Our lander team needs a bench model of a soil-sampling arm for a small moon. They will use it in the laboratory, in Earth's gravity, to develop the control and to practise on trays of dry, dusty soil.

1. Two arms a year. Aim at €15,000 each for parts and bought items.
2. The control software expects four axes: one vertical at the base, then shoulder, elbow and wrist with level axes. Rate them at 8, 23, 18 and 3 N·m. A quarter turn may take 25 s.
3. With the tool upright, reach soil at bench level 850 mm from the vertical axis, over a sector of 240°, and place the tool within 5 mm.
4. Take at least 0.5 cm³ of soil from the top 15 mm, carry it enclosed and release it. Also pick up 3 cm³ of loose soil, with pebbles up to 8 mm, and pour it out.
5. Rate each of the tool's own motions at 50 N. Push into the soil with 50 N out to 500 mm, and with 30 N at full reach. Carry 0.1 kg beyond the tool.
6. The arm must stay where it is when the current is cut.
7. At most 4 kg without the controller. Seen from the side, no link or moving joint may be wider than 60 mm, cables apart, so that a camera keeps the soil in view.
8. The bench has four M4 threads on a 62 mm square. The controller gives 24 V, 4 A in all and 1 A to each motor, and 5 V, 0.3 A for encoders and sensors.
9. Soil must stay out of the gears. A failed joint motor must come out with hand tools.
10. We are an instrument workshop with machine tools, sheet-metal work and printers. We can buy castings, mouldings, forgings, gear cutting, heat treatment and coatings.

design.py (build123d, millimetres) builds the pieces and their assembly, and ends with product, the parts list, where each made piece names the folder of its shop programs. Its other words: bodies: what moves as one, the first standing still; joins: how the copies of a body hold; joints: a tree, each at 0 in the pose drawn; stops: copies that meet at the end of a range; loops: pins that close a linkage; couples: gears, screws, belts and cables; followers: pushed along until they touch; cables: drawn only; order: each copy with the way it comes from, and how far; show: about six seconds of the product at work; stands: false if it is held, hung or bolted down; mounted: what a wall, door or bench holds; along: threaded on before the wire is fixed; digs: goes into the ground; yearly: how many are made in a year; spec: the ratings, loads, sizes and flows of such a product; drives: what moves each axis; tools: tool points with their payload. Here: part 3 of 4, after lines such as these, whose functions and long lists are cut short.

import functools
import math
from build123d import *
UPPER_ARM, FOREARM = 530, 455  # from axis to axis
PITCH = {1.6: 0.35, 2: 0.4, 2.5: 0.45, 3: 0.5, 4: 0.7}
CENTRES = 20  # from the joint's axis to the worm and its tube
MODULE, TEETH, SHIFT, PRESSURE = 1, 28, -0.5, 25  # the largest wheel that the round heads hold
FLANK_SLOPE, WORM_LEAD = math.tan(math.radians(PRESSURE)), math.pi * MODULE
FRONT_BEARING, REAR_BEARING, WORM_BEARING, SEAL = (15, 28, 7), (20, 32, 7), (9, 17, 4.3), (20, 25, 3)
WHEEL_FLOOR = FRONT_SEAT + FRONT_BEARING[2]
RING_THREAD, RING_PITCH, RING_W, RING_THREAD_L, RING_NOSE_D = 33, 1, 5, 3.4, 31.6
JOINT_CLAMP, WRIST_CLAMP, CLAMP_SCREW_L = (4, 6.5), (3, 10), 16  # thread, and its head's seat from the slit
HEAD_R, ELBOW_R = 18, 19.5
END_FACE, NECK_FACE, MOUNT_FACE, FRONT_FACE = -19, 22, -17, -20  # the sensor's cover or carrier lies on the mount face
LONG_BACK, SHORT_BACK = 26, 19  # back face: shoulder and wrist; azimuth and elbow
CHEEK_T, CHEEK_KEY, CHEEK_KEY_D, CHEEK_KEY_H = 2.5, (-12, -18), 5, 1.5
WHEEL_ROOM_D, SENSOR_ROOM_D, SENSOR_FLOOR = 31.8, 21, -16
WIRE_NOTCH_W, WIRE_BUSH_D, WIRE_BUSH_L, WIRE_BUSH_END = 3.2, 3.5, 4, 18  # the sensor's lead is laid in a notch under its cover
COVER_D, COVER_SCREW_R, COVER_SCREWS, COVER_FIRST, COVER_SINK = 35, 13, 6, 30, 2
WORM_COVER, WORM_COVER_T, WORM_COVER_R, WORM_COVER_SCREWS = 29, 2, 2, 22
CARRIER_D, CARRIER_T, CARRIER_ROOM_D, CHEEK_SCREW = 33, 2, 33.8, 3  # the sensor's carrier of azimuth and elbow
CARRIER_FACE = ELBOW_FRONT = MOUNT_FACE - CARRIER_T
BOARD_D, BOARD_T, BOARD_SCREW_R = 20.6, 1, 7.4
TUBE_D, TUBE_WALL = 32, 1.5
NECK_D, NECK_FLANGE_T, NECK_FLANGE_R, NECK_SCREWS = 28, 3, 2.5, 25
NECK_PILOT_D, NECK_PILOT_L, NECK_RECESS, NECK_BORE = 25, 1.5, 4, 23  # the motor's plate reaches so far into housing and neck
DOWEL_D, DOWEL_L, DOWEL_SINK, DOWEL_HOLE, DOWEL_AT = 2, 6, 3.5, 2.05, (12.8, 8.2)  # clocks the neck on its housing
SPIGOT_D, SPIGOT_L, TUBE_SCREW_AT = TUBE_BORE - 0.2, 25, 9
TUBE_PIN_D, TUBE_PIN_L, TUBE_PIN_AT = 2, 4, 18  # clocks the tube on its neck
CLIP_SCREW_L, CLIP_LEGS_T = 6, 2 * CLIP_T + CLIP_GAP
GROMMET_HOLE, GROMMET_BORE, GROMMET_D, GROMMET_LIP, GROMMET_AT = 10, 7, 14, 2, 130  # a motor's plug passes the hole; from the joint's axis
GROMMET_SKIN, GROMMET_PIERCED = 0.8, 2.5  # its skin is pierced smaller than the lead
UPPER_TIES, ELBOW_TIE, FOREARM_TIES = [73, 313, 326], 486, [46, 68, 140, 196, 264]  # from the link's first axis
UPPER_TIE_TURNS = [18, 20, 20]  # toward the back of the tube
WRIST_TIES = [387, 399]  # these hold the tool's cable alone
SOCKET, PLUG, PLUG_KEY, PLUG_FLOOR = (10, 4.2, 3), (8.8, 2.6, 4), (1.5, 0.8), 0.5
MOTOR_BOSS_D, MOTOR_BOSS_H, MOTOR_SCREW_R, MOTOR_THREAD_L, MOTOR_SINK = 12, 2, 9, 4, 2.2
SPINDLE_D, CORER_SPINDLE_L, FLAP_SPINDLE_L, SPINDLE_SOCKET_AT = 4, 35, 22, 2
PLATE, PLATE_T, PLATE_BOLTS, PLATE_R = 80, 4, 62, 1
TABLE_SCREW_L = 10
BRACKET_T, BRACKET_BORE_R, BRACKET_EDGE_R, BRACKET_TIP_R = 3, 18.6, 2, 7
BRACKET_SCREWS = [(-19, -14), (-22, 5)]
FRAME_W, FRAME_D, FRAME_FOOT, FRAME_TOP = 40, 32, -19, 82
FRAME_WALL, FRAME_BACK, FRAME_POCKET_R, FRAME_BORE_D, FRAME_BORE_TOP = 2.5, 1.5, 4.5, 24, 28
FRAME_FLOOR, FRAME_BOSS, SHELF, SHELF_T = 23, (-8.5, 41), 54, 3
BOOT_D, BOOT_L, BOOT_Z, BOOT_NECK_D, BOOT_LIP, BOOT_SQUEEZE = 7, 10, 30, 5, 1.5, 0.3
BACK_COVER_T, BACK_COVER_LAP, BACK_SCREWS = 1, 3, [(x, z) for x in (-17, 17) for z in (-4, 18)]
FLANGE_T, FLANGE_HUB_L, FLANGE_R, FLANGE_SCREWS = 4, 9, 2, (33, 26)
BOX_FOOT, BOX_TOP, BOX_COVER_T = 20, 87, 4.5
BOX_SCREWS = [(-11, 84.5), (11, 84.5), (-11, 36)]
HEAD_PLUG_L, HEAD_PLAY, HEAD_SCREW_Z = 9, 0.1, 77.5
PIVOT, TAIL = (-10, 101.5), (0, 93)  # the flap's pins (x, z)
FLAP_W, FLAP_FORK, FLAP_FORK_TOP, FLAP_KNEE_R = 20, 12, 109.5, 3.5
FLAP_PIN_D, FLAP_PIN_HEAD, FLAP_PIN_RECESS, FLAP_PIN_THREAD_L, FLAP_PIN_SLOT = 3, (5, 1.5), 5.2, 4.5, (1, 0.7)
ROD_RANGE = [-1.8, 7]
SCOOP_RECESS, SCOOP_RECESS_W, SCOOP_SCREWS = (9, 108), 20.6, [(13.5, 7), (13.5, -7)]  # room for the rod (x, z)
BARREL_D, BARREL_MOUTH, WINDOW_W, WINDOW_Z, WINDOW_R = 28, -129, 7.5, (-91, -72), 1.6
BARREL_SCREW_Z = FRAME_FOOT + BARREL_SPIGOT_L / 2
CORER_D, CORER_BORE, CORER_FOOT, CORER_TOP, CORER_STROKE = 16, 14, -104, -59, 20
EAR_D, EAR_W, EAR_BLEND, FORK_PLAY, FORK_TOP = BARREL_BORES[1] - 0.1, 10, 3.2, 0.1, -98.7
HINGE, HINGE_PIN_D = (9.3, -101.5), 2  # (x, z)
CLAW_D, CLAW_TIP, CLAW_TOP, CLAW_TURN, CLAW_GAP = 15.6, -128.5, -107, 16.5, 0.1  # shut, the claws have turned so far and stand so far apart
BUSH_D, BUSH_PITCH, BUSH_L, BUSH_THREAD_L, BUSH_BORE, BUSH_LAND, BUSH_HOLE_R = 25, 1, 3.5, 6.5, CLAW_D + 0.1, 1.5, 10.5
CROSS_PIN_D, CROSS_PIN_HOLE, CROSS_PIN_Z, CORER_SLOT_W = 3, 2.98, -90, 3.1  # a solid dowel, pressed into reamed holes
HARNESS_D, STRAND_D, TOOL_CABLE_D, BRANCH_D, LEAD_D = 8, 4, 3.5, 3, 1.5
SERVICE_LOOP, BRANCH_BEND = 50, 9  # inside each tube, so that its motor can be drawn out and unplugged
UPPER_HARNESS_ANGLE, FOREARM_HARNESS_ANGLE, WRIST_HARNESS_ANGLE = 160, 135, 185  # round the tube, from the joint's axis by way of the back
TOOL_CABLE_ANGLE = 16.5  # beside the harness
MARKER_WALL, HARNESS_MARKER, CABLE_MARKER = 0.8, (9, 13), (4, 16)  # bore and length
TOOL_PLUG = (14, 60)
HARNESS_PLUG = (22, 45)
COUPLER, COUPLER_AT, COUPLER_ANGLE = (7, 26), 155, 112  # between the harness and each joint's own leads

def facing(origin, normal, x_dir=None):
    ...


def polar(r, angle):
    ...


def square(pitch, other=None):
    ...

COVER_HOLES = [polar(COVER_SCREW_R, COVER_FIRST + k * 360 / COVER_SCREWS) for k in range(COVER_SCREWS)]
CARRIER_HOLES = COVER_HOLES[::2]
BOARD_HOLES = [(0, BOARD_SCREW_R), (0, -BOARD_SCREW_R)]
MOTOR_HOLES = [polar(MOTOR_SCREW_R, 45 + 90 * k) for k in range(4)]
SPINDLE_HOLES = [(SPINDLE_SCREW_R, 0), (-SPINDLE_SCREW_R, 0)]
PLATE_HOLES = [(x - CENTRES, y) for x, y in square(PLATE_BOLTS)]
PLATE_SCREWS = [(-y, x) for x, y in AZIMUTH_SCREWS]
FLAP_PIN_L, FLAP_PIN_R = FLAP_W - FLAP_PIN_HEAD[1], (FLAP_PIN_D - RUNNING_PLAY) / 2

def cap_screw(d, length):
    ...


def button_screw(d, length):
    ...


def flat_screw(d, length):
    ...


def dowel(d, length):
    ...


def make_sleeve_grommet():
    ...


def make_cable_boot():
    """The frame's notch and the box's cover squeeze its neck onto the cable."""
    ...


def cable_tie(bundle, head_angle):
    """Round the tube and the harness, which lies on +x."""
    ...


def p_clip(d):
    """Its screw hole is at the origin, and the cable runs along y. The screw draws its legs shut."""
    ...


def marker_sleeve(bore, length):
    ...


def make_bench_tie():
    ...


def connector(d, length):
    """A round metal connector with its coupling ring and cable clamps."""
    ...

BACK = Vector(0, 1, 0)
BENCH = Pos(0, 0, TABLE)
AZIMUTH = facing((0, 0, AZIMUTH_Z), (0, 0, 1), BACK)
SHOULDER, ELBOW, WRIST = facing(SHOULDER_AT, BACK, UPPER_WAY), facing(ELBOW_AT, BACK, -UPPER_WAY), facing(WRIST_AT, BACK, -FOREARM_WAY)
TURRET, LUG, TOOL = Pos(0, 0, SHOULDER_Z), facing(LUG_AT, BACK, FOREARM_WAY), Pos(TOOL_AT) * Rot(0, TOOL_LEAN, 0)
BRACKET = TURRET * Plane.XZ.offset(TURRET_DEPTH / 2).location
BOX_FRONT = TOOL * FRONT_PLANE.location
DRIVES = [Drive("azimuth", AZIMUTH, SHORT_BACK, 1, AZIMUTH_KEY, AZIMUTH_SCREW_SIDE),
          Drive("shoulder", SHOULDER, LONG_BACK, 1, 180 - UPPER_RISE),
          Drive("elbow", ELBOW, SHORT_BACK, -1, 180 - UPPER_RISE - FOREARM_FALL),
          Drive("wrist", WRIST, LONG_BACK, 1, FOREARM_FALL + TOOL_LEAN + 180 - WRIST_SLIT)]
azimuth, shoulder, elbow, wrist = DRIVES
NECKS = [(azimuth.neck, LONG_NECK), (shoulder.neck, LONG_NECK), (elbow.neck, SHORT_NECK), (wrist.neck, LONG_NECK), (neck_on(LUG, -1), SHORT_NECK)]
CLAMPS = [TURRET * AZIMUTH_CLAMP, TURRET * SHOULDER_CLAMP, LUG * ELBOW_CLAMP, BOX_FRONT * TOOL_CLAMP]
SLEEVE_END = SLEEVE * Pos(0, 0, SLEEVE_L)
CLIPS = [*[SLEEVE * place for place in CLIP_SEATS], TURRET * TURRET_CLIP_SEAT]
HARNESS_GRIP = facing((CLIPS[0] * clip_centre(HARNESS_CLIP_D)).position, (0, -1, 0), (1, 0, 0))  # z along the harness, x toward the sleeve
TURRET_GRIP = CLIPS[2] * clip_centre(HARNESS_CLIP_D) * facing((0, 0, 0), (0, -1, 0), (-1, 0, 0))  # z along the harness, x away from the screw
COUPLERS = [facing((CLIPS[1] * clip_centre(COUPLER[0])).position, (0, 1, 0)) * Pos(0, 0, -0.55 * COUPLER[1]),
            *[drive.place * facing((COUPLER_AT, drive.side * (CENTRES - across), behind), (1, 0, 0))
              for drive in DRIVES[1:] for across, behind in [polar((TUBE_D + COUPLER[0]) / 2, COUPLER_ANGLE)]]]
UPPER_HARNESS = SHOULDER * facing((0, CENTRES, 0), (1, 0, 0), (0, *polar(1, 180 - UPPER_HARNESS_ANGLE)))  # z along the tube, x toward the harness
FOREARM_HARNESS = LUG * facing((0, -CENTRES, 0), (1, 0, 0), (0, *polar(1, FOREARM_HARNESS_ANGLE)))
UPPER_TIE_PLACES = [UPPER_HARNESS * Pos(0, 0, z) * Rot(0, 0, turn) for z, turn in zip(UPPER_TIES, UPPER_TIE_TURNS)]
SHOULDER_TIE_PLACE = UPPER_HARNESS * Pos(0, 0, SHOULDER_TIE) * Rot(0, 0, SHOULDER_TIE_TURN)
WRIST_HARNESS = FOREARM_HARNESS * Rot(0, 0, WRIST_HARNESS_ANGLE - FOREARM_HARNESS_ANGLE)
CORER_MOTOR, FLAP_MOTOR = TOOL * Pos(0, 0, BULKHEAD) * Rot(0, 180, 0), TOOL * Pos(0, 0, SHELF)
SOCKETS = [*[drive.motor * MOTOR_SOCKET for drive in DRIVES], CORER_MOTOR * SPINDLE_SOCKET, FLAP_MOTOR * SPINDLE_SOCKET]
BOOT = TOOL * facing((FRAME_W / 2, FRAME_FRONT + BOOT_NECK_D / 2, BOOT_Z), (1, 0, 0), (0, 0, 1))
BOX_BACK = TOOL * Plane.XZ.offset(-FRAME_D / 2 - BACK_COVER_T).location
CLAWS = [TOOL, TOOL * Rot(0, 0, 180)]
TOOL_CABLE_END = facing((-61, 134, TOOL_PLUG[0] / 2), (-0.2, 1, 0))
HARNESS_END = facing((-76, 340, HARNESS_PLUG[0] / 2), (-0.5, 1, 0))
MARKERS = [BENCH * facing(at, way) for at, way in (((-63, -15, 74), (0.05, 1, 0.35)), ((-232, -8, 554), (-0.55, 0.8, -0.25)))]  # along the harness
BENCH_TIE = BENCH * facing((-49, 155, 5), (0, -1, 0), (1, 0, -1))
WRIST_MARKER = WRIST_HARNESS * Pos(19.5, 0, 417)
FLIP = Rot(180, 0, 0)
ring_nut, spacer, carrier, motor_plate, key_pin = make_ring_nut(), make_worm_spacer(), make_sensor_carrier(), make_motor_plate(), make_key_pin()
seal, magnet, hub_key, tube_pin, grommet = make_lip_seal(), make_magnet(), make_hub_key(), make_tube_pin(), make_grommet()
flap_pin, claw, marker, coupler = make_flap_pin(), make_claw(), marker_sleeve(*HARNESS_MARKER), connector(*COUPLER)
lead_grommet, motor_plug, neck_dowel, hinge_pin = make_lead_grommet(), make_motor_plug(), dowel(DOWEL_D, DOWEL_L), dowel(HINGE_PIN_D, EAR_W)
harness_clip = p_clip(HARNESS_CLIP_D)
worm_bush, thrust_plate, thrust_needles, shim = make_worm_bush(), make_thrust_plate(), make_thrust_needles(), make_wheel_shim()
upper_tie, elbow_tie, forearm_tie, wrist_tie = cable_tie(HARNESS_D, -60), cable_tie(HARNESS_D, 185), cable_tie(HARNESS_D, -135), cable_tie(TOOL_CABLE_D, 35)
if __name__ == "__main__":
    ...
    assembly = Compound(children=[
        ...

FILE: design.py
        *[drive.place * Pos(0, 0, WHEEL_FLOOR) * shim for drive in DRIVES],  # Wheel shim
        *[drive.place * Pos(0, 0, drive.back - SEAL[2]) * seal for drive in DRIVES],  # Lip seal
        *[drive.front_bearing * magnet for drive in DRIVES],  # Sensor magnet
        *[drive.key * hub_key for drive in DRIVES],  # Hub key
        *[place * Pos(*DOWEL_AT, -DOWEL_SINK) * neck_dowel for place, length in NECKS],  # Neck dowel
        *[place * facing((TUBE_D / 2, 0, length + TUBE_PIN_AT), (1, 0, 0), (0, 0, 1)) * tube_pin for place, length in NECKS[1:]],  # Tube pin
        *[place * facing((HINGE[0], -EAR_W / 2, HINGE[1]), (0, 1, 0)) * hinge_pin for place in CLAWS],  # Hinge pin
        TOOL * facing((-BARREL_D / 2, 0, CROSS_PIN_Z), (1, 0, 0)) * dowel(CROSS_PIN_D, BARREL_D),  # Cross pin-1
        *[drive.key_pin * key_pin for drive in DRIVES],  # Key pin
        SLEEVE_END * make_sleeve_grommet(),  # Sleeve grommet-1
        *[drive.neck * Pos(0, 0, GROMMET_AT - NECK_FACE) * grommet for drive in DRIVES[1:]],  # Grommet
        *[drive.lead_exit * lead_grommet for drive in DRIVES],  # Lead grommet
        BOOT * make_cable_boot(),  # Cable boot-1
        *[place * coupler for place in COUPLERS],  # Joint coupler
        *[place * harness_clip for place in (CLIPS[0], CLIPS[2])],  # Harness clip
        CLIPS[1] * p_clip(COUPLER[0]),  # Coupler clip-1
        SHOULDER_TIE_PLACE * cable_tie(LEAD_D, -45),  # Shoulder tie-1
        *[place * upper_tie for place in UPPER_TIE_PLACES],  # Upper arm tie
        UPPER_HARNESS * Pos(0, 0, ELBOW_TIE) * elbow_tie,  # Elbow tie-1
        *[FOREARM_HARNESS * Pos(0, 0, z) * forearm_tie for z in FOREARM_TIES],  # Forearm tie
        *[WRIST_HARNESS * Pos(0, 0, z) * wrist_tie for z in WRIST_TIES],  # Wrist tie
        *[place * marker for place in MARKERS],  # Harness marker
        BENCH_TIE * make_bench_tie(),  # Bench tie-1
        WRIST_MARKER * marker_sleeve(*CABLE_MARKER),  # Cable marker-1
        TOOL_CABLE_END * connector(*TOOL_PLUG),  # Tool connector-1
        HARNESS_END * connector(*HARNESS_PLUG),  # Harness plug-1
        *[BENCH * Pos(x, y, PLATE_T) * button_screw(4, TABLE_SCREW_L) for x, y in PLATE_HOLES],  # Table screw
        *[BENCH * Pos(x, y) * FLIP * flat_screw(4, 10) for x, y in PLATE_SCREWS],  # Plate screw
        *[drive.place * Pos(x, y, SENSOR_FLOOR + BOARD_T) * cap_screw(1.6, 3) for drive in DRIVES for x, y in BOARD_HOLES],  # Board screw
        *[place * Pos(x, y, FRONT_FACE + COVER_SINK) * FLIP * cap_screw(2, 4) for place in (SHOULDER, WRIST) for x, y in COVER_HOLES],  # Sensor cover screw
        *[place * Pos(x, y, CARRIER_FACE) * FLIP * flat_screw(2, 5) for place in (AZIMUTH, ELBOW) for x, y in CARRIER_HOLES],  # Carrier screw
        ELBOW * Pos(0, 0, ELBOW_FRONT - CHEEK_T) * FLIP * flat_screw(CHEEK_SCREW, 5),  # Cheek screw-1
        *[drive.worm_cover * Pos(x, y) * FLIP * cap_screw(2, 5)
          for drive in (azimuth, shoulder, wrist) for x, y in square(WORM_COVER_SCREWS)],  # Worm cover screw
        *[drive.neck * Pos(x, y, MOTOR_SINK - NECK_PILOT_L) * FLIP * cap_screw(2, 6) for drive in DRIVES for x, y in MOTOR_HOLES],  # Motor screw
        *[place * Pos(x, y, NECK_FLANGE_T) * cap_screw(2.5, 8) for place, length in NECKS for x, y in square(NECK_SCREWS)],  # Neck screw
        *[place * facing((TUBE_D / 2, 0, length + TUBE_SCREW_AT), (1, 0, 0)) * button_screw(2.5, 4) for place, length in NECKS],  # Tube screw
        *[BRACKET * Pos(x, y, BRACKET_T) * button_screw(2.5, 8) for x, y in BRACKET_SCREWS],  # Bracket screw
        *[place * Pos(0, 0, CLIP_LEGS_T) * button_screw(4, CLIP_SCREW_L) for place in CLIPS],  # Clip screw
        *[BOX_FRONT * Pos(x, y, FLANGE_T) * cap_screw(2.5, 8) for x, y in square(*FLANGE_SCREWS)],  # Flange screw
        *[BOX_FRONT * Pos(x, y, BOX_COVER_T - COVER_SINK) * cap_screw(2, 6) for x, y in BOX_SCREWS],  # Box screw
        *[TOOL * facing((way * FRAME_W / 2, 0, HEAD_SCREW_Z), (way, 0, 0)) * flat_screw(2.5, 6) for way in (1, -1)],  # Head screw
        *[TOOL * facing((way * FRAME_W / 2, 0, BARREL_SCREW_Z), (way, 0, 0)) * flat_screw(2.5, 10) for way in (1, -1)],  # Barrel screw
        *[BOX_BACK * Pos(x, y) * FLIP * cap_screw(2, 4) for x, y in BACK_SCREWS],  # Back screw
        *[place * Pos(0, 0, JOINT_CLAMP[1]) * cap_screw(JOINT_CLAMP[0], CLAMP_SCREW_L) for place in CLAMPS[:3]],  # Clamp screw
        CLAMPS[3] * Pos(0, 0, WRIST_CLAMP[1]) * cap_screw(WRIST_CLAMP[0], CLAMP_SCREW_L),  # Wrist clamp screw-1
        *[TOOL * Pos(x, y, FRAME_TOP) * FLIP * cap_screw(2.5, 10) for x, y in SCOOP_SCREWS],  # Scoop screw
        *[place * Pos(x, y, SHELF_T) * cap_screw(2, 6) for place in (CORER_MOTOR, FLAP_MOTOR) for x, y in SPINDLE_HOLES],  # Tool motor screw
    ])


# ================================================================ the product
def copies(name, first, count=1):
    return [f"{name}-{k}" for k in range(first, first + count)]


def spot(place, *point):
    return [round(v, 3) for v in (place * Pos(*point)).position]


def heading(place, *way):
    return [round(v, 6) for v in (place * Pos(*way)).position - place.position]


def thread(male, d, start, end, pitch=None):
    return {"male": male, "d": d, "pitch": pitch or PITCH[d], "from": list(start), "to": list(end)}


def made(name, material, finish, threads=()):
    return {name: {"folder": name.lower().replace(" ", "_"), "material": material, "finish": finish, **({"threads": list(threads)} if threads else {})}}


def ring_thread(back):
    return thread(False, RING_THREAD, (0, 0, back), (0, 0, back - RING_THREAD_L), RING_PITCH)


ALLOY, TUBE_ALLOY, STAINLESS, BRONZE = "aluminium 7075-T6", "aluminium 6061-T6", "stainless steel 303", "phosphor bronze"
GEAR_STEEL, SOIL_STEEL, SHEET_ALLOY, ACETAL, FELT = "case-hardening steel 16MnCr5", "stainless steel 316", "aluminium 5052-H32", "acetal (POM)", "felt"
GEAR_BRONZE = "bronze CuAl10"  # drawn bar CuAl10Ni5Fe4, CW307G R740, for slow and heavily loaded worm wheels
ANODISED = "#b4b394 anodised aluminium"
GEAR_MOTOR = "high-torque planetary gear motor 22 mm, 24 V, 15 W, 370 to 1, 25 rpm, 3.4 N m, 0.85 A, 6 mm shaft, encoder"
CORER_DRIVE = "lead screw gear motor 16 mm, 24 V, 2 W, 29 to 1, M4 x 35 on thrust bearings, 50 N, encoder"
FLAP_DRIVE = "lead screw gear motor 16 mm, 24 V, 2 W, 29 to 1, M4 x 22 on thrust bearings, 50 N, encoder"
WORM_BEARING_NAME = "needle thrust bearing AX 9 17 with plate CP 2 9 17, 9 x 17 x 4.3, 9.5 kN static"
SPINDLE_THREADS = [thread(False, 2, (x, y, 0), (x, y, -MOTOR_THREAD_L)) for x, y in SPINDLE_HOLES]

PIECES = {
    **made("Base plate", ALLOY, ANODISED),
    **made("Azimuth housing", ALLOY, ANODISED, [ring_thread(SHORT_BACK)]),
    **made("Joint housing", ALLOY, ANODISED, [ring_thread(LONG_BACK)]),
    **made("Elbow housing", ALLOY, ANODISED, [ring_thread(SHORT_BACK)]),
    **made("Sensor cover", ALLOY, "#9a9570 anodised aluminium"),
    **made("Worm cover", SHEET_ALLOY, ANODISED),
    **made("Sensor carrier", ALLOY, ANODISED),
    **made("Elbow cheek", ALLOY, ANODISED),
    **made("Worm", GEAR_STEEL, "polished steel"),
    **made("Worm wheel", GEAR_BRONZE, "bronze"),
    **made("Short shaft", STAINLESS, "stainless steel"),
    **made("Long shaft", STAINLESS, "stainless steel"),
    **made("Ring nut", STAINLESS, "stainless steel", [thread(True, RING_THREAD, (0, 0, 0), (0, 0, -RING_THREAD_L), RING_PITCH)]),
    **made("Worm spacer", BRONZE, "bronze"),
    **made("Worm bush", BRONZE, "bronze"),
    **made("Sensor board", "FR4", "green plastic"),
    **made("Long neck", ALLOY, ANODISED),
    **made("Short neck", ALLOY, ANODISED),
    **made("Motor plate", ALLOY, ANODISED),
    **made("Centring ring", ALLOY, ANODISED),
    **made("Motor sleeve", TUBE_ALLOY, "#8f8a7c anodised aluminium"),
    **made("Turret", ALLOY, ANODISED),
    **made("Harness bracket", SHEET_ALLOY, "#44483f anodised aluminium"),
    **made("Upper tube", TUBE_ALLOY, ANODISED),
    **made("Forearm lug", ALLOY, ANODISED),
    **made("Forearm tube", TUBE_ALLOY, ANODISED),
    **made("Tool flange", ALLOY, ANODISED),
    **made("Tool frame", ALLOY, ANODISED),
    **made("Box cover", ALLOY, "#bcc6b2 anodised aluminium"),
    **made("Back cover", SHEET_ALLOY, ANODISED),
    **made("Jaw head", ALLOY, ANODISED),
    **made("Scoop", ALLOY, "#9fa58c anodised aluminium"),
    **made("Flap", ALLOY, ANODISED, [thread(False, FLAP_PIN_D, (x, FLAP_FORK / 2, z), (x, FLAP_W / 2, z)) for x, z in (PIVOT, TAIL)]),
    **made("Flap pin", STAINLESS, "blackened steel", [thread(True, FLAP_PIN_D, (0, 0, FLAP_PIN_THREAD_L - FLAP_PIN_L), (0, 0, -FLAP_PIN_L))]),
    **made("Flap rod", BRONZE, "bronze"),
    **made("Barrel", TUBE_ALLOY, ANODISED, [thread(False, BUSH_D, (0, 0, BARREL_MOUTH), (0, 0, BARREL_MOUTH + BUSH_THREAD_L), BUSH_PITCH)]),
    **made("Nose bush", BRONZE, "bronze", [thread(True, BUSH_D, (0, 0, 0), (0, 0, BUSH_L), BUSH_PITCH)]),
    **made("Corer", SOIL_STEEL, "blackened steel"),
    **made("Wiper ring", FELT, "grey felt"),
    **made("Claw", SOIL_STEEL, "stainless steel"),

    **made("Corer nut", BRONZE, "bronze"),
    **made("Piston", ACETAL, "black plastic"),
    "Gearbox": {"bought": GEAR_MOTOR, "material": "steel", "finish": "steel", "grams": 86,
                "threads": [thread(False, 2, (x, y, 0), (x, y, -MOTOR_THREAD_L)) for x, y in MOTOR_HOLES]},
    "Motor": {"bought": GEAR_MOTOR, "material": "steel", "finish": "blackened steel", "grams": 74},
    "Motor shaft": {"bought": GEAR_MOTOR, "material": "hardened shaft steel", "finish": "steel", "grams": 4.5},
    "Corer motor": {"bought": CORER_DRIVE, "material": "steel", "finish": "blackened steel", "grams": 46, "threads": SPINDLE_THREADS},
    "Corer lead screw": {"bought": CORER_DRIVE, "material": "stainless steel", "finish": "steel", "grams": 3.5,
                         "threads": [thread(True, SPINDLE_D, (0, 0, 2), (0, 0, CORER_SPINDLE_L))]},
    "Flap motor": {"bought": FLAP_DRIVE, "material": "steel", "finish": "blackened steel", "grams": 46, "threads": SPINDLE_THREADS},
    "Flap lead screw": {"bought": FLAP_DRIVE, "material": "stainless steel", "finish": "steel", "grams": 2.5,
                        "threads": [thread(True, SPINDLE_D, (0, 0, 2), (0, 0, FLAP_SPINDLE_L))]},
    # the output bearings are the sealed kind, 2RS, which keeps the grease from the sensor
    "Front bearing inner ring": {"bought": "BEARING 6902", "grams": 5.5},
    "Front bearing outer ring": {"bought": "BEARING 6902", "grams": 10.5},
    "Rear bearing inner ring": {"bought": "BEARING 6804", "grams": 7},
    "Rear bearing outer ring": {"bought": "BEARING 6804", "grams": 11},
    "Thrust bearing plate": {"bought": WORM_BEARING_NAME, "material": "bearing steel", "finish": "ground steel", "grams": 2.5},
    "Thrust bearing needles": {"bought": WORM_BEARING_NAME, "material": "bearing steel", "finish": "ground steel", "grams": 2},
    "Wheel shim": {"bought": "shim ring 15 x 21 x 0.5, steel, DIN 988", "material": "steel strip, cold rolled", "finish": "steel", "grams": 0.67},
    "Lip seal": {"bought": "radial lip seal without spring, 20 x 25 x 3, FKM", "material": "rubber FKM", "finish": "black rubber", "grams": 1},
    "Sensor magnet": {"bought": "MAGNET 6x2.5"},  # magnetised across its diameter
    "Hub key": {"bought": "parallel key DIN6885 A 5 x 5 x 10, steel C45", "material": "steel C45", "finish": "bright steel", "grams": 1.75},
    "Neck dowel": {"bought": "ISO2338 2x6"},
    "Hinge pin": {"bought": "ISO2338 2x10"},
    "Cross pin": {"bought": "ISO2338 3x28"},
    "Tube pin": {"bought": "slotted spring pin ISO 8752 2 x 4, heavy duty", "material": "spring steel", "finish": "oiled spring steel", "grams": 0.06},
    "Key pin": {"bought": "slotted spring pin ISO 8752 2 x 6, heavy duty", "material": "spring steel", "finish": "oiled spring steel", "grams": 0.09},
    "Lead grommet": {"bought": "silicone cable sleeve 3.5 x 1.5, cut 4 long", "material": "silicone", "finish": "grey rubber", "grams": 0.05},
    **{name: {"bought": "rubber grommet, blind, for a 10 mm hole, 10 x 7, 1.5 mm panel", "material": "rubber", "finish": "black rubber",
              "grams": 0.72, "flexible": True} for name in ("Grommet", "Sleeve grommet")},
    "Cable boot": {"bought": "rubber strain relief boot for 3.5 mm cable, 5 mm notch, 2.5 mm panel",
                   "material": "rubber", "finish": "black rubber", "grams": 0.4, "flexible": True},
    "Joint coupler": {"bought": "keyed in-line plug and socket, 7 mm, 9 pins, 60 V, 2 A", "material": "aluminium", "finish": "nickel", "grams": 3},
    "Harness clip": {"bought": "nylon P-clip 10 mm, 10 wide, M4, natural", "material": "pa6", "finish": "natural white nylon", "grams": 0.85, "flexible": True},
    "Coupler clip": {"bought": "nylon P-clip 7 mm, 10 wide, M4, black", "material": "pa6", "finish": "black plastic", "grams": 0.7, "flexible": True},
    **{f"{where} tie": {"bought": "cable tie 2.5 x 160, nylon, 80 N", "material": "pa66", "finish": "natural white nylon",
                        "grams": 0.45, "flexible": True} for where in ("Bench", "Shoulder", "Upper arm", "Elbow", "Forearm", "Wrist")},
    "Cable marker": {"bought": "heat-shrink marker sleeve 4 x 16, white", "material": "polyolefin", "finish": "white plastic", "grams": 0.2, "flexible": True},
    "Motor plug": {"bought": "keyed crimp plug, 6 ways, 1.25 mm pitch, 50 V, 1 A", "material": "pa66", "finish": "white plastic", "grams": 0.1},
    "Harness marker": {"bought": "heat-shrink marker sleeve 9 x 13, white", "material": "polyolefin",
                       "finish": "white plastic", "grams": 0.3, "flexible": True},
    "Tool connector": {"bought": "circular cable plug, 12 pins, 60 V, 2 A", "material": "aluminium", "finish": "nickel", "grams": 18},
    "Harness plug": {"bought": "circular cable plug, 50 pins, 60 V, 2 A", "material": "aluminium", "finish": "nickel", "grams": 30},
    # the screws of necks and clamps are of class 12.9, and the others A2-70
    "Neck screw": {"bought": "ISO4762 M2.5x8", "finish": "zinc flake steel"},
    "Clamp screw": {"bought": "ISO4762 M4x16", "finish": "blackened steel"},
    "Wrist clamp screw": {"bought": "ISO4762 M3x16", "finish": "blackened steel"},
    **{name: {"bought": size, "finish": "stainless steel"} for name, size in {
        "Table screw": "ISO7380 M4x10", "Plate screw": "ISO10642 M4x10", "Board screw": "ISO4762 M1.6x3",
        "Sensor cover screw": "ISO4762 M2x4", "Carrier screw": "ISO10642 M2x5", "Cheek screw": "ISO10642 M3x5", "Worm cover screw": "ISO4762 M2x5",
        "Motor screw": "ISO4762 M2x6", "Tube screw": "ISO7380 M2.5x4",
        "Bracket screw": "ISO7380 M2.5x8", "Clip screw": "ISO7380 M4x6", "Flange screw": "ISO4762 M2.5x8",
        "Box screw": "ISO4762 M2x6", "Head screw": "ISO10642 M2.5x6", "Barrel screw": "ISO10642 M2.5x10", "Back screw": "ISO4762 M2x4",
        "Scoop screw": "ISO4762 M2.5x10", "Tool motor screw": "ISO4762 M2x6"}.items()},
}

# The copies of each drive, in the order azimuth, shoulder, elbow, wrist
HOUSINGS = ["Azimuth housing-1", "Joint housing-1", "Elbow housing-1", "Joint housing-2"]
SHAFTS = ["Short shaft-1", "Long shaft-1", "Short shaft-2", "Long shaft-2"]
NECK_NAMES = ["Long neck-1", "Long neck-2", "Short neck-1", "Long neck-3", "Short neck-2"]
HUBS = ["Turret-1", "Turret-1", "Forearm lug-1", "Tool flange-1"]
SENSOR_MOUNTS = [["Sensor carrier-1", *copies("Carrier screw", 1, 3)], ["Sensor cover-1", *copies("Sensor cover screw", 1, COVER_SCREWS)],
                 ["Sensor carrier-2", *copies("Carrier screw", 4, 3)], ["Sensor cover-2", *copies("Sensor cover screw", 7, COVER_SCREWS)]]
CLAMP_SCREWS = [*copies("Clamp screw", 1, 3), "Wrist clamp screw-1"]
GROMMETS = ["Sleeve grommet-1", *copies("Grommet", 1, 3)]
WORM_COVERS = {1: 1, 2: 2, 4: 3}
HOUSING_LINKS = ["base", "upper arm", "upper arm", "forearm"]  # the link that each housing belongs to
LINKS = ["base", "turret", "upper arm", "forearm", "tool"]


def fixed_side(n):
    names = [HOUSINGS[n - 1], NECK_NAMES[n - 1], GROMMETS[n - 1], *SENSOR_MOUNTS[n - 1],
             *[f"{name}-{n}" for name in ("Ring nut", "Lip seal", "Worm spacer", "Sensor board", "Gearbox", "Motor", "Front bearing outer ring",
                                          "Rear bearing outer ring", "Tube screw", "Lead grommet", "Motor plug", "Motor plate", "Key pin",
                                          "Neck dowel", "Joint coupler", "Worm bush")],
             *copies("Thrust bearing needles", 2 * n - 1, 2), *copies("Board screw", 2 * n - 1, 2),
             *copies("Motor screw", 4 * n - 3, 4), *copies("Neck screw", 4 * n - 3, 4)]
    if n in WORM_COVERS:
        names += [f"Worm cover-{WORM_COVERS[n]}", *copies("Worm cover screw", 4 * WORM_COVERS[n] - 3, 4)]
    return names


def output_side(n):
    return [SHAFTS[n - 1], CLAMP_SCREWS[n - 1],
            *[f"{name}-{n}" for name in ("Worm wheel", "Wheel shim", "Front bearing inner ring", "Rear bearing inner ring", "Sensor magnet", "Hub key")]]


UPPER_TIE_NAMES = ["Shoulder tie-1", *copies("Upper arm tie", 1, len(UPPER_TIES)), "Elbow tie-1"]
FOREARM_TIE_NAMES = copies("Forearm tie", 1, len(FOREARM_TIES)) + copies("Wrist tie", 1, len(WRIST_TIES))
BODIES = {
    "base": ["Base plate-1", *fixed_side(1), "Motor sleeve-1", "Harness clip-1", "Coupler clip-1", *copies("Clip screw", 1, 2)],
    "turret": ["Turret-1", *output_side(1), *output_side(2), "Harness bracket-1", *copies("Bracket screw", 1, 2), "Harness marker-1",
               "Harness clip-2", "Clip screw-3"],
    "upper arm": ["Upper tube-1", *fixed_side(2), *fixed_side(3), "Elbow cheek-1", "Cheek screw-1", "Harness marker-2", *UPPER_TIE_NAMES,
                  *copies("Tube pin", 1, 2)],
    "forearm": ["Forearm tube-1", "Forearm lug-1", *output_side(3), NECK_NAMES[4], *copies("Neck screw", 17, 4),
                "Centring ring-1", "Neck dowel-5", "Tube screw-5", *copies("Tube pin", 3, 2), *fixed_side(4), *FOREARM_TIE_NAMES, "Cable marker-1"],
    "tool": ["Tool frame-1", "Tool flange-1", *output_side(4), "Box cover-1", "Jaw head-1", "Scoop-1", "Barrel-1", "Nose bush-1", "Back cover-1",
             "Piston-1", "Cross pin-1", "Corer motor-1", "Flap motor-1", *copies("Motor plug", 5, 2), "Cable boot-1", *copies("Back screw", 1, 4),
             *copies("Flange screw", 1, 4), *copies("Box screw", 1, 3), *copies("Head screw", 1, 2),
             *copies("Barrel screw", 1, 2), *copies("Scoop screw", 1, 2), *copies("Tool motor screw", 1, 4)],
    **{f"{drive.name} worm": [f"Worm-{n}", f"Motor shaft-{n}", *copies("Thrust bearing plate", 2 * n - 1, 2)] for n, drive in enumerate(DRIVES, 1)},
    "corer": ["Corer-1", "Corer nut-1", "Wiper ring-1", *copies("Hinge pin", 1, 2)],
    "right claw": ["Claw-1"],
    "left claw": ["Claw-2"],
    "corer screw": ["Corer lead screw-1"],
    "flap rod": ["Flap rod-1"],
    "flap screw": ["Flap lead screw-1"],
    "flap": ["Flap-1", *copies("Flap pin", 1, 2)],
}

TUBES = ["Upper tube-1", "Upper tube-1", "Forearm tube-1", "Forearm tube-1"]
JOINS = [*[[neck_name, tube_name, "glue"] for neck_name, tube_name in zip(NECK_NAMES[1:], TUBES)],
         *[[pin, other, "press"] for pin, *others in zip(copies("Tube pin", 1, 4), NECK_NAMES[1:], TUBES) for other in others],
         *[[pin, other, "press"] for pin, other in zip(copies("Neck dowel", 1, 5), [*HOUSINGS, "Forearm lug-1"])],
         ["Corer nut-1", "Corer-1", "glue"], ["Cross pin-1", "Barrel-1", "press"], ["Cross pin-1", "Piston-1", "press"],
         ["Coupler clip-1", "Joint coupler-1", "clamp"],
         *[[pin, "Corer-1", "press"] for pin in copies("Hinge pin", 1, 2)],
         ["Nose bush-1", "Barrel-1", "glue"],  # low-strength thread locker keeps its setting
         # the plugs are held by their friction locks
         *[[f"Motor plug-{n}", motor, "press"] for n, motor in enumerate([*copies("Motor", 1, 4), "Corer motor-1", "Flap motor-1"], 1)],
         *[[pin, "Flap-1", "glue"] for pin in copies("Flap pin", 1, 2)],  # screwed in with thread locker
         *[[tie, "Upper tube-1", "tie"] for tie in UPPER_TIE_NAMES], *[[tie, "Forearm tube-1", "tie"] for tie in FOREARM_TIE_NAMES]]
for n, shaft_name in enumerate(SHAFTS, 1):
    JOINS += [[f"{name}-{n}", shaft_name, "press"] for name in ("Front bearing inner ring", "Rear bearing inner ring", "Hub key")]
    JOINS += [[HUBS[n - 1], shaft_name, "clamp"], [f"Worm wheel-{n}", shaft_name, "glue"], [f"Sensor magnet-{n}", shaft_name, "glue"],
              [f"Lip seal-{n}", f"Ring nut-{n}", "press"], [f"Key pin-{n}", f"Motor plate-{n}", "press"], [f"Worm bush-{n}", HOUSINGS[n - 1], "press"],
              [f"Ring nut-{n}", HOUSINGS[n - 1], "glue"]]  # low-strength thread locker keeps the bearings' preload

RANGES = {"azimuth": [-140, 140], "shoulder": [-75, 105], "elbow": [-52.5, 117.5], "wrist": [-60, 205]}
# Toward both ends of the shoulder's range its casing or its tube dips past the base, so there the controller narrows the azimuth's range.
KEEP_OUT = {"shoulder outside": [-60, 30], "azimuth within": [-5, 105]}
# No brake: the worm's lead angle of 4.4 degrees locks it, and the gearbox with its shorted motor holds it against shaking.
# At 23 N m the worm's thrust is 1.64 kN. The motor's rated torque gives 27 N m at the joint; the brief peak lies within its bridge's peak current.
# The controller limits each motor's current to these figures, by that joint's measured friction. Should the limit fail, a stall at friction 0.08
# gives 43 N m and 3.1 kN, which the thrust bearings (9.5 kN), the casing's end wall and the neck's four screws (14 kN) bear.
TORQUES = {"azimuth": (8, 12), "shoulder": (23, 28), "elbow": (18, 24), "wrist": (3, 5)}
# The locked worms can't give way, so the controller also limits the corer's current by the pose, to what keeps each joint within its rating:
# 50 N out to 600 mm of reach, and 35 N at full reach. The peak serves only to strip the sample out, which loads no joint.
TOOL_PUSH = (50, 80)  # rated and peak, in newtons
TOOL_UP, TOOL_DOWN = heading(TOOL, 0, 0, 1), heading(TOOL, 0, 0, -1)
JOINTS, COUPLES, MOTOR_DRIVES = [], [], []
for n, drive in enumerate(DRIVES, 1):
    JOINTS += [{"name": drive.name, "type": "hinge", "on": LINKS[n - 1], "moves": LINKS[n],
                "at": spot(drive.place), "axis": heading(drive.place, 0, 0, 1), "range": RANGES[drive.name]},
               {"name": f"{drive.name} worm", "type": "hinge", "on": HOUSING_LINKS[n - 1],
                "moves": f"{drive.name} worm", "at": spot(drive.line), "axis": heading(drive.line, 0, 0, 1)}]
    COUPLES.append({"follows": f"{drive.name} worm", "drive": drive.name,
                    "ratio": TEETH * drive.side * (1 if HOUSING_LINKS[n - 1] == LINKS[n - 1] else -1), "between": [f"Worm-{n}", f"Worm wheel-{n}"]})
    MOTOR_DRIVES.append({"joint": drive.name, "by": [f"Gearbox-{n}", f"Motor shaft-{n}"],
                         "rated": TORQUES[drive.name][0], "peak": TORQUES[drive.name][1], "speed": 5})
JOINTS += [{"name": "corer", "type": "slide", "on": "tool", "moves": "corer",
            "at": spot(TOOL, 0, 0, CROSS_PIN_Z), "axis": TOOL_DOWN, "range": [0, CORER_STROKE]},
           {"name": "corer screw", "type": "hinge", "on": "tool", "moves": "corer screw", "at": spot(CORER_MOTOR), "axis": TOOL_DOWN},
           *[{"name": name, "type": "hinge", "on": "corer", "moves": name, "at": spot(place, HINGE[0], 0, HINGE[1]), "axis": heading(place, 0, 1, 0),
              "range": [0, CLAW_TURN]} for name, place in zip(("right claw", "left claw"), CLAWS)],
           {"name": "flap rod", "type": "slide", "on": "tool", "moves": "flap rod", "at": spot(TOOL, 0, 0, FRAME_TOP), "axis": TOOL_UP, "range": ROD_RANGE},
           {"name": "flap screw", "type": "hinge", "on": "tool", "moves": "flap screw", "at": spot(FLAP_MOTOR), "axis": TOOL_UP},
           {"name": "flap", "type": "hinge", "on": "tool", "moves": "flap", "at": spot(TOOL, PIVOT[0], 0, PIVOT[1]), "axis": list(BACK)}]
COUPLES += [{"follows": "corer screw", "drive": "corer", "ratio": -360 / PITCH[SPINDLE_D], "between": ["Corer lead screw-1", "Corer nut-1"]},
            {"follows": "flap screw", "drive": "flap rod", "ratio": -360 / PITCH[SPINDLE_D], "between": ["Flap lead screw-1", "Flap rod-1"]}]
MOTOR_DRIVES += [{"joint": "corer", "by": ["Corer motor-1", "Corer lead screw-1"], "rated": TOOL_PUSH[0], "peak": TOOL_PUSH[1], "speed": 3},
                 {"joint": "flap rod", "by": ["Flap motor-1", "Flap lead screw-1"], "rated": TOOL_PUSH[0], "peak": TOOL_PUSH[1], "speed": 3}]


# ---------------------------------------------------------------- order of assembly
def put(names, place=None, way=None, travel=30):
    step = {"put": [names] if isinstance(names, str) else names}
    return {**step, "from": heading(place, *way), "travel": travel} if place else step


def bearing(name, n):
    return [f"{name} bearing outer ring-{n}", f"{name} bearing inner ring-{n}"]


def thrust_bearing(n):
    return [f"Thrust bearing needles-{n}", f"Thrust bearing plate-{n}"]


def neck_steps(n, travel):
    place = NECKS[n - 1][0]
    return [put(NECK_NAMES[n - 1], place, Z, travel), put(copies("Neck screw", 4 * n - 3, 4), place, Z, 40)]


X, Y, Z, MINUS_X, MINUS_Y, MINUS_Z = (1, 0, 0), (0, 1, 0), (0, 0, 1), (-1, 0, 0), (0, -1, 0), (0, 0, -1)


def drive_steps(n):
    drive, name = DRIVES[n - 1], DRIVES[n - 1].name
    place = drive.place
    mount, *screws = SENSOR_MOUNTS[n - 1]
    steps = [put(HOUSINGS[n - 1]), put(f"Neck dowel-{n}", place, X),
             put(f"Worm bush-{n}", place, X, 45), put(thrust_bearing(2 * n - 1), place, X, 45)]
    if n in WORM_COVERS:
        steps += [put(f"Worm cover-{WORM_COVERS[n]}", place, MINUS_X), put(copies("Worm cover screw", 4 * WORM_COVERS[n] - 3, 4), place, MINUS_X)]
    steps += [{"group": f"{name} shaft", "steps": [put(SHAFTS[n - 1]), put(f"Sensor magnet-{n}", place, MINUS_Z),
                                                   put(f"Worm wheel-{n}", place, MINUS_Z), put(f"Wheel shim-{n}", place, MINUS_Z),
                                                   put(bearing("Front", n), place, MINUS_Z), put(bearing("Rear", n), place, Z, 35)]},
              put(f"@{name} shaft", place, Z, 45),
              {"group": f"{name} ring", "steps": [put(f"Ring nut-{n}"), put(f"Lip seal-{n}", place, Z)]}, put(f"@{name} ring", place, Z),
              put(f"Hub key-{n}", drive.key, Z, 10),
              {**put(f"Worm-{n}", place, X, 45), "lead": WORM_LEAD, "at": spot(drive.line)},
              put(thrust_bearing(2 * n), place, X), put(f"Worm spacer-{n}", place, X),
              {"group": f"{name} motor", "steps": [put(f"Motor plate-{n}"), put(f"Key pin-{n}", drive.neck, X),
                                                   put([f"Gearbox-{n}", f"Motor-{n}", f"Motor shaft-{n}"], place, X),
                                                   put(copies("Motor screw", 4 * n - 3, 4), place, MINUS_X)]},
              put(f"@{name} motor", place, X), *neck_steps(n, 100), put(f"Motor plug-{n}", place, X), put(f"Lead grommet-{n}", place, MINUS_Z, 10),
              {"group": f"{name} sensor", "steps": [put(mount), put(f"Sensor board-{n}", place, Z), put(copies("Board screw", 2 * n - 1, 2), place, Z)]},
              put(f"@{name} sensor", place, MINUS_Z), put(screws, place, MINUS_Z)]
    return steps


def tube_fixings(n):
    return put([f"Tube screw-{n}", *[f"Tube pin-{n - 1}"] * (n > 1)], NECKS[n - 1][0], X)


def clamp_screw(n):
    return put(CLAMP_SCREWS[n - 1], CLAMPS[n - 1], Z)


def side_screws(name):
    return [put(f"{name}-1", TOOL, X), put(f"{name}-2", TOOL, MINUS_X)]


SAMPLER_STEPS = [put("Barrel-1"), put(["Corer motor-1", "Corer lead screw-1"], TOOL, Z, 85),
                 put(copies("Tool motor screw", 1, 2), TOOL, MINUS_Z, 90),
                 {"group": "corer", "steps": [put("Corer-1"), put("Wiper ring-1", TOOL, Z, 45), put("Corer nut-1", TOOL, Z), put("Piston-1", TOOL, MINUS_Z),
                                              put("Claw-1", TOOL, X), put("Claw-2", TOOL, MINUS_X), put(copies("Hinge pin", 1, 2), TOOL, Y)]},
                 put("@corer", TOOL, MINUS_Z, 80), put("Nose bush-1", TOOL, MINUS_Z), put("Cross pin-1", TOOL, X)]
JAW_STEPS = [put("Jaw head-1"), put("Flap rod-1", TOOL, Z, 50), put("Flap-1", TOOL, Z),
             put(copies("Flap pin", 1, 2), TOOL, MINUS_Y), put("Scoop-1", TOOL, X), put(copies("Scoop screw", 1, 2), TOOL, MINUS_Z)]
TOOL_STEPS = [put("Tool frame-1"), put(["Flap motor-1", "Flap lead screw-1"], TOOL, MINUS_Z, 100), put(copies("Tool motor screw", 3, 2), TOOL, Z, 40),
              {"group": "jaws", "steps": JAW_STEPS}, put("@jaws", TOOL, Z), *side_screws("Head screw"),
              {"group": "sampler", "steps": SAMPLER_STEPS}, put("@sampler", TOOL, MINUS_Z), *side_screws("Barrel screw"),
              put("Tool flange-1", TOOL, MINUS_Y), put(copies("Flange screw", 1, 4), TOOL, MINUS_Y),
              # the tool's cable is laid in from the front; its plugs pass beside the flap's motor, and are pushed on through the hatch
              put("Cable boot-1", TOOL, MINUS_Y), put(copies("Motor plug", 5, 2), TOOL, Y),
              put("Box cover-1", TOOL, MINUS_Y), put(copies("Box screw", 1, 3), TOOL, MINUS_Y),
              put("Back cover-1", TOOL, Y), put(copies("Back screw", 1, 4), TOOL, Y)]
# Each joint has finished leads of its own, which end in half of a coupler. The motor's plug is led in through the tube's hole and out at its end,
# and is pushed on just before the tube goes on; the grommet, which rides on the lead, follows. The harness comes last and only plugs in.
ORDER = [*drive_steps(1), put("Motor sleeve-1", AZIMUTH, X, 70), tube_fixings(1), put(GROMMETS[0], AZIMUTH, X),
         put("Base plate-1", AZIMUTH, MINUS_Z), put(copies("Plate screw", 1, 4), AZIMUTH, MINUS_Z), put(copies("Table screw", 1, 4), AZIMUTH, Z, 40),
         {"group": "turret", "steps": [put("Turret-1"), put("Harness bracket-1", BRACKET, Z), put(copies("Bracket screw", 1, 2), BRACKET, Z)]},
         put("@turret", AZIMUTH, Z), clamp_screw(1),
         {"group": "upper arm", "steps": [*drive_steps(2), put("Upper tube-1", SHOULDER, X, 70), tube_fixings(2),
                                          {"group": "elbow drive", "steps": drive_steps(3)}, put("@elbow drive", SHOULDER, X, 80), tube_fixings(3),
                                          put(GROMMETS[1:3], SHOULDER, Z),
                                          put("Elbow cheek-1", ELBOW, MINUS_Z), put("Cheek screw-1", ELBOW, MINUS_Z)]},
         put("@upper arm", SHOULDER, MINUS_Z), clamp_screw(2),
         {"group": "forearm", "steps": [*drive_steps(4), put("Forearm tube-1", WRIST, X, 70), tube_fixings(4),
                                        {"group": "lug", "steps": [put("Forearm lug-1"), put(["Centring ring-1", "Neck dowel-5"], LUG, X), *neck_steps(5, 30)]},
                                        put("@lug", WRIST, X), tube_fixings(5), put(GROMMETS[3], WRIST, Z)]},
         put("@forearm", ELBOW, Z), clamp_screw(3),
         {"group": "tool", "steps": TOOL_STEPS}, put("@tool", WRIST, Z), clamp_screw(4),
         {"group": "coupler", "steps": [put("Joint coupler-1"), put("Coupler clip-1", COUPLERS[0], Z)]},
         put("@coupler", CLIPS[1], Z), put("Clip screw-2", CLIPS[1], Z), put(copies("Joint coupler", 2, 3), SHOULDER, Z),
         put("Harness clip-1", CLIPS[0], Z), put("Clip screw-1", CLIPS[0], Z), put("Harness clip-2", CLIPS[2], Z), put("Clip screw-3", CLIPS[2], Z),
         {"put": UPPER_TIE_NAMES + FOREARM_TIE_NAMES, "in_place": "tied"},
         # markers, connectors and the tie on the bench come with the harness
         put([*copies("Harness marker", 1, len(MARKERS)), "Bench tie-1"], AZIMUTH, Y),
         put("Cable marker-1", WRIST_HARNESS, X), put(["Tool connector-1", "Harness plug-1"], AZIMUTH, Z)]


# ---------------------------------------------------------------- cables
def via(body, place, point, way):
    return [body, spot(place, *point), heading(place, *Vector(way).normalized())]


def cable(d, finish, *through):
    return {"d": d, "finish": finish, "through": list(through)}


def beside_tube(n, x, angle, r, way):
    """A point x from joint n's axis and r from its tube's; the way is given along the tube, round it and away from it."""
    drive, (c, s) = DRIVES[n - 1], polar(1, angle)
    return via(HOUSING_LINKS[n - 1], drive.place, (x, drive.side * (CENTRES - r * c), r * s),
               (way[0], drive.side * (way[1] * s - way[2] * c), way[1] * c + way[2] * s))


def tied(body, place, ties, angle, r):
    return [via(body, place, (*polar(r, angle), z), Z) for z in ties]


def under_ties(angle, r):
    """The places of a cable in the upper arm's three ties; it enters the first on the slant."""
    return [via("upper arm", place, (*polar(r, angle), 0), (*polar(slant, angle - 90), 1)) for place, slant in zip(UPPER_TIE_PLACES, (0.45, 0, 0))]


def gripped(across, up):
    return via("base", HARNESS_GRIP, (across, up, 0), Z)


def in_loops(gripped_at, beside=0):
    """From the base round the azimuth's loop, through the turret's clip and round the shoulder's loop, so far beside the harness."""
    rising, arching, shoulder_loop = [[via(body, BENCH * Pos(at), Vector(side) * beside, way) for body, at, way, side in points]
                                      for points in (RISING, ARCHING, SHOULDER_LOOP)]
    return [*rising, via("turret", MARKERS[0], (0, 0, 0), Z), *arching, via("turret", TURRET_GRIP, (gripped_at, 0, 0), Z), *shoulder_loop]


def plug_end(body, n):
    return via(body, SOCKETS[n - 1], (0, 0, PLUG_FLOOR + PLUG[2]), MINUS_Z)


def coupler_end(n, end):
    """0 is toward the joint's own leads on a tube, and toward the harness on the bench."""
    return via(HOUSING_LINKS[n - 1], COUPLERS[n - 1], (0, 0, end * COUPLER[1]), Z)


def reverse(point):
    return [*point[:2], [-v for v in point[2]]]


def motor_lead(n):
    """From the coupler through the tube's grommet, and by a loop in the tube to the motor's plug."""
    skin = TUBE_D / 2 + GROMMET_LIP - GROMMET_SKIN
    near, turn = skin - BRANCH_BEND, GROMMET_AT + SERVICE_LOOP
    return cable(BRANCH_D, BLUE, reverse(coupler_end(n, 0)), beside_tube(n, GROMMET_AT + BRANCH_BEND, 96, skin + BRANCH_BEND - 1, MINUS_X),
                 beside_tube(n, GROMMET_AT, 90, skin, MINUS_Z),
                 beside_tube(n, GROMMET_AT + BRANCH_BEND, 90, near, X), beside_tube(n, turn, 90, near, X),
                 beside_tube(n, turn + BRANCH_BEND, 90, near - BRANCH_BEND, MINUS_Z), beside_tube(n, turn, 90, near - 2 * BRANCH_BEND, MINUS_X),
                 beside_tube(n, GROMMET_AT + BRANCH_BEND, 90, near - 2 * BRANCH_BEND, MINUS_X), plug_end(HOUSING_LINKS[n - 1], n))


def harness_branch(n, x, angle):
    """From the coupler into the harness, x from the joint."""
    return cable(BRANCH_D, BLUE, coupler_end(n, 1), beside_tube(n, x, angle, HARNESS_R, X))


def sensor_lead(n, *points):
    """From the board through the notch, and at last along the tube to the coupler."""
    over_board, in_notch = SENSOR_FLOOR + BOARD_T + LEAD_D / 2, MOUNT_FACE + WIRE_BUSH_D / 2
    notch = [via(HOUSING_LINKS[n - 1], DRIVES[n - 1].sensor, (x, 0, z), X)
             for x, z in ((BOARD_SOCKET, over_board), (WIRE_BUSH_END - WIRE_BUSH_L, in_notch), (NOTCH_ENDS[n - 1], in_notch))]
    last = [beside_tube(n, GROMMET_AT, 128, LEAD_R, X), coupler_end(n, 0)] if n > 1 else [reverse(coupler_end(n, 1))]
    return cable(LEAD_D, GREY, *notch, *points, *last)


def behind_head(n):
    """The sensor's lead of shoulder and wrist passes under the head and behind the worm's casing."""
    return [via(HOUSING_LINKS[n - 1], DRIVES[n - 1].place, *point)
            for point in (((-24, 0, -8), Z), ((-21, 5, 13), (0.4, 0.6, 0.7)), ((-8, 21, 16), (1, 0.3, 0)), ((22, 24, 17), (1, 0.1, 0)))]


def tool_lead(n, *points):
    """Up in a slack loop beside the flap's motor, and down behind it to a plug."""
    return cable(LEAD_D, BLACK, LEAVES_BOOT, *[via("tool", TOOL, *point) for point in points], plug_end("tool", n))


BLUE, BLACK, GREY = "#0a78c0 plastic", "black rubber", "#8f8a7c plastic"
HARNESS_R, TOOL_CABLE_R, LEAD_R = [(TUBE_D + d) / 2 for d in (HARNESS_D, TOOL_CABLE_D, LEAD_D)]
BOARD_SOCKET, NOTCH_ENDS = 9, (NECK_FACE, HEAD_R, ELBOW_R, HEAD_R)  # from the joint's axis
# Where the two loops at the base lie: body, place, way, and the side on which the tool's cable lies
RISING = [("base", (-46, 46, 11), (0.15, -1, -0.3), Z), ("turret", (-58, -38, 41), (-0.25, -0.05, 1), X)]
ARCHING = [("turret", (-53, 9, 75), (1, 1, -0.3), Z)]
SHOULDER_LOOP = [("turret", (19, 16, 76), (1.05, -0.6, -0.15), Z), ("upper arm", (35, -5, 79), (0.25, -1, 0.4), Z),
                 ("upper arm", (31, -26, 94), (-0.65, -0.7, 0.95), Y)]
IN_TIES, TOOL_CABLE_IN_TIES = under_ties(0, HARNESS_R), under_ties(TOOL_CABLE_ANGLE, TOOL_CABLE_R)
LEAVES_BOOT = via("tool", BOOT, (0, 0, -FRAME_WALL - BOOT_LIP), MINUS_Z)

# The controller stands in a box of its own and is left out. It gives:
#   24 V, 4 A, fused, through a latching stop button that cuts all bridges and shorts the windings; 5 V, 0.3 A for the encoders and sensors.
# Blue harness, 36 cores, from the harness plug; nine of them go to each joint's coupler:
#   azimuth, shoulder, elbow and wrist motor: bridges 1 to 4, 0.85 A rated and 1 A peak, two cores each, by a lead through the grommet of its tube;
#   their encoders: counters 1 to 4, four cores each, in the same lead;
#   their sensor boards: analogue inputs 1 to 4, three cores each, by a thin lead through the notch in its housing.
# Black cable, 12 cores, from the tool connector through the boot:
#   corer and flap motor: bridges 5 and 6, 0.15 A, two cores each; their encoders: counters 5 and 6, four cores each.
CABLES = [
    # the harness: over the bench, through the clips on base and turret, up the upper arm, over the elbow and down behind the forearm
    # Each joint has a free loop of its own: the azimuth 250 mm, from the base's clip to the turret's, and the shoulder 160 mm, from there
    # to the upper arm's first tie. The turret's clip keeps both behind the bracket; the points between the holds only draw them
    cable(HARNESS_D, BLUE, via("base", HARNESS_END, (0, 0, 0), MINUS_Z), via("base", BENCH, (-57, 275, 4), (0.15, -1, 0)),
          via("base", BENCH_TIE, (0, 0, 0), Z), gripped(-1, 0), *in_loops(-1),
          IN_TIES[0], via("upper arm", UPPER_HARNESS, (HARNESS_R + 1.5, 0, 190), Z), via("upper arm", UPPER_HARNESS, (HARNESS_R + 3, 0, 262), Z), *IN_TIES[1:],
          via("upper arm", UPPER_HARNESS, (HARNESS_R + 1, 0, 400), Z), *tied("upper arm", UPPER_HARNESS, [ELBOW_TIE], 0, HARNESS_R),
          via("upper arm", BENCH, (-212, -35, 532), (-0.05, 0.05, 1)),
          via("upper arm", MARKERS[1], (0, 0, 0), Z), via("forearm", BENCH, (-247, 16, 525), (-0.15, 0.1, -1)),
          *tied("forearm", FOREARM_HARNESS, FOREARM_TIES, 0, HARNESS_R)),
    # a thinner strand runs beside it in the arches at the base and at the elbow, and sags under the forearm
    cable(STRAND_D, BLUE, via("turret", MARKERS[0], (0, 0, 0), Z), via("turret", BENCH, (-48, 7, 70), (1, 0.9, -0.2)),
          via("turret", TURRET_GRIP, (-1, 0, 0), Z)),
    cable(STRAND_D, BLUE, *tied("upper arm", UPPER_HARNESS, [ELBOW_TIE], 0, HARNESS_R), via("upper arm", BENCH, (-220, -19, 517), (0, 0.3, 1)),
          via("upper arm", BENCH, (-216, -22, 542), (0, 0.2, 1))),
    cable(STRAND_D, BLUE, *[via("forearm", FOREARM_HARNESS, (*polar(r, angle), z), Z)
                            for r, angle, z in ((HARNESS_R, 5, FOREARM_TIES[-2]), (HARNESS_R + 2, 42, 227), (HARNESS_R, 5, FOREARM_TIES[-1]))]),
    # the azimuth's cores leave the bundle beyond the clip, so that no pull reaches them; then its motor's lead and its sensor's
    cable(HARNESS_D, BLUE, via("base", HARNESS_END, (0, 0, 0), MINUS_Z), via("base", BENCH, (-66, 280, 4), (0.08, -1, 0)),
          via("base", BENCH, (-55, 200, 5), (0.08, -1, 0)), via("base", BENCH_TIE, (0, 0, 0), Z), via("base", BENCH, (-40, 122, 5), (0.1, -1, 0))),
    cable(BRANCH_D, BLUE, via("base", BENCH, (-40, 122, 5), (0.1, -1, 0)), gripped(2.3, -2.6),
          via("base", BENCH, (-20, 60, 2), X), coupler_end(1, 0)),
    cable(BRANCH_D, BLUE, coupler_end(1, 1), via("base", BENCH, (2, 122, 11), (0, 1, 0.15)), via("base", BENCH, (-9, 134, 16), (-1, 0, 0.45)),
          via("base", SLEEVE_END, (0, 0, GROMMET_LIP), MINUS_Z), plug_end("base", 1)),
    sensor_lead(1, via("base", BENCH, (2, 44, 5), (0.2, 1, -0.1)), via("base", BENCH, (11, 104, 2), Y), via("base", BENCH, (5.5, 110.5, 6), (-1, 0, 0.7))),
    # motors and sensors of shoulder, elbow and wrist
    harness_branch(2, 215, UPPER_HARNESS_ANGLE), harness_branch(3, UPPER_ARM - UPPER_TIES[-1], UPPER_HARNESS_ANGLE - UPPER_TIE_TURNS[-1]),
    harness_branch(4, FOREARM - FOREARM_TIES[-1] + 5, FOREARM_HARNESS_ANGLE),
    motor_lead(2), motor_lead(3), motor_lead(4),
    sensor_lead(2, *behind_head(2), via("upper arm", SHOULDER_TIE_PLACE, (LEAD_R, 0, 0), (0, -0.75, 1)), under_ties(-13, LEAD_R)[0],
                beside_tube(2, 100, 146, LEAD_R + 0.5, (1, -0.25, 0))),
    sensor_lead(3, beside_tube(3, 27, -25, 22, (0.3, 0.8, -0.5)), beside_tube(3, 31, 40, 15.5, (0.1, 1, 0)), beside_tube(3, 32, 90, 15.5, (0.1, 1, 0.05)),
                beside_tube(3, UPPER_ARM - ELBOW_TIE, UPPER_HARNESS_ANGLE - 13, LEAD_R + 0.3, (1, 0.2, 0))),
    sensor_lead(4, *behind_head(4), *[beside_tube(4, FOREARM - z, WRIST_HARNESS_ANGLE - 9, LEAD_R, X) for z in WRIST_TIES[::-1]],
                beside_tube(4, 100, 152, LEAD_R + 0.5, (1, -0.3, 0))),
    # the tool's cable, beside the harness, with a loop behind the wrist; inside the tool it parts into two flat leads
    cable(TOOL_CABLE_D, BLACK, via("base", TOOL_CABLE_END, (0, 0, 0), MINUS_Z), via("base", BENCH, (-50, 114, 2), (0.8, -1, 0.3)), gripped(2.4, 2.2),
          *in_loops(3.2, (HARNESS_D + TOOL_CABLE_D) / 2),
          TOOL_CABLE_IN_TIES[0], *tied("upper arm", UPPER_HARNESS, [120, 215], TOOL_CABLE_ANGLE, TOOL_CABLE_R),
          *[via("upper arm", UPPER_HARNESS, (*polar(TOOL_CABLE_R + 0.5, angle), z), (*polar(slant, angle + 90), 1))
            for z, angle, slant in ((240, -5, -0.4), (266, -26, 0), (290, 5, 0.6))], *TOOL_CABLE_IN_TIES[1:],
          *tied("upper arm", UPPER_HARNESS, [ELBOW_TIE], TOOL_CABLE_ANGLE, TOOL_CABLE_R),
          via("upper arm", BENCH, (-209, -29, 532), (0.1, 0.05, 1)),
          via("upper arm", BENCH, (-227, -4, 550), (-0.55, 0.8, -0.25)), via("forearm", BENCH, (-241, 18, 522), (-0.1, 0.1, -1)),
          via("forearm", BENCH, (-245, 13, 488), (-0.25, -0.4, -1)), *tied("forearm", FOREARM_HARNESS, FOREARM_TIES, TOOL_CABLE_ANGLE, TOOL_CABLE_R),
          via("forearm", WRIST_HARNESS, (TOOL_CABLE_R + 1, 0, 340), Z),
          *tied("forearm", WRIST_HARNESS, WRIST_TIES, 0, TOOL_CABLE_R),
          via("forearm", WRIST_MARKER, (0, 0, 0), Z), via("forearm", BENCH, (-472, 8, 129), (-0.4, 0.85, -0.4)),
          via("tool", BENCH, (-474, 56, 119), (0.3, 1, 0)), via("tool", BENCH, (-459, 78, 136), (0.55, 0, 0.85)),
          via("tool", BENCH, (-450, 58, 160), (0, -1, 0.35)),
          via("tool", BOOT, (0, 0, BOOT_L), MINUS_Z), LEAVES_BOOT),
    tool_lead(6, ((10, -12.5, 36), Z), ((12, -4, 46), Y), ((12, 10.5, 34), MINUS_Z), ((7, 12.5, 20), (-0.5, 0.1, -1))),
    tool_lead(5, ((11, -13.5, 35), Z), ((14, -4, 43), Y), ((13, 12.5, 32), MINUS_Z), ((11, 12.5, 14), MINUS_Z), ((6, 13.5, 1), (-0.8, 0, -1))),
]
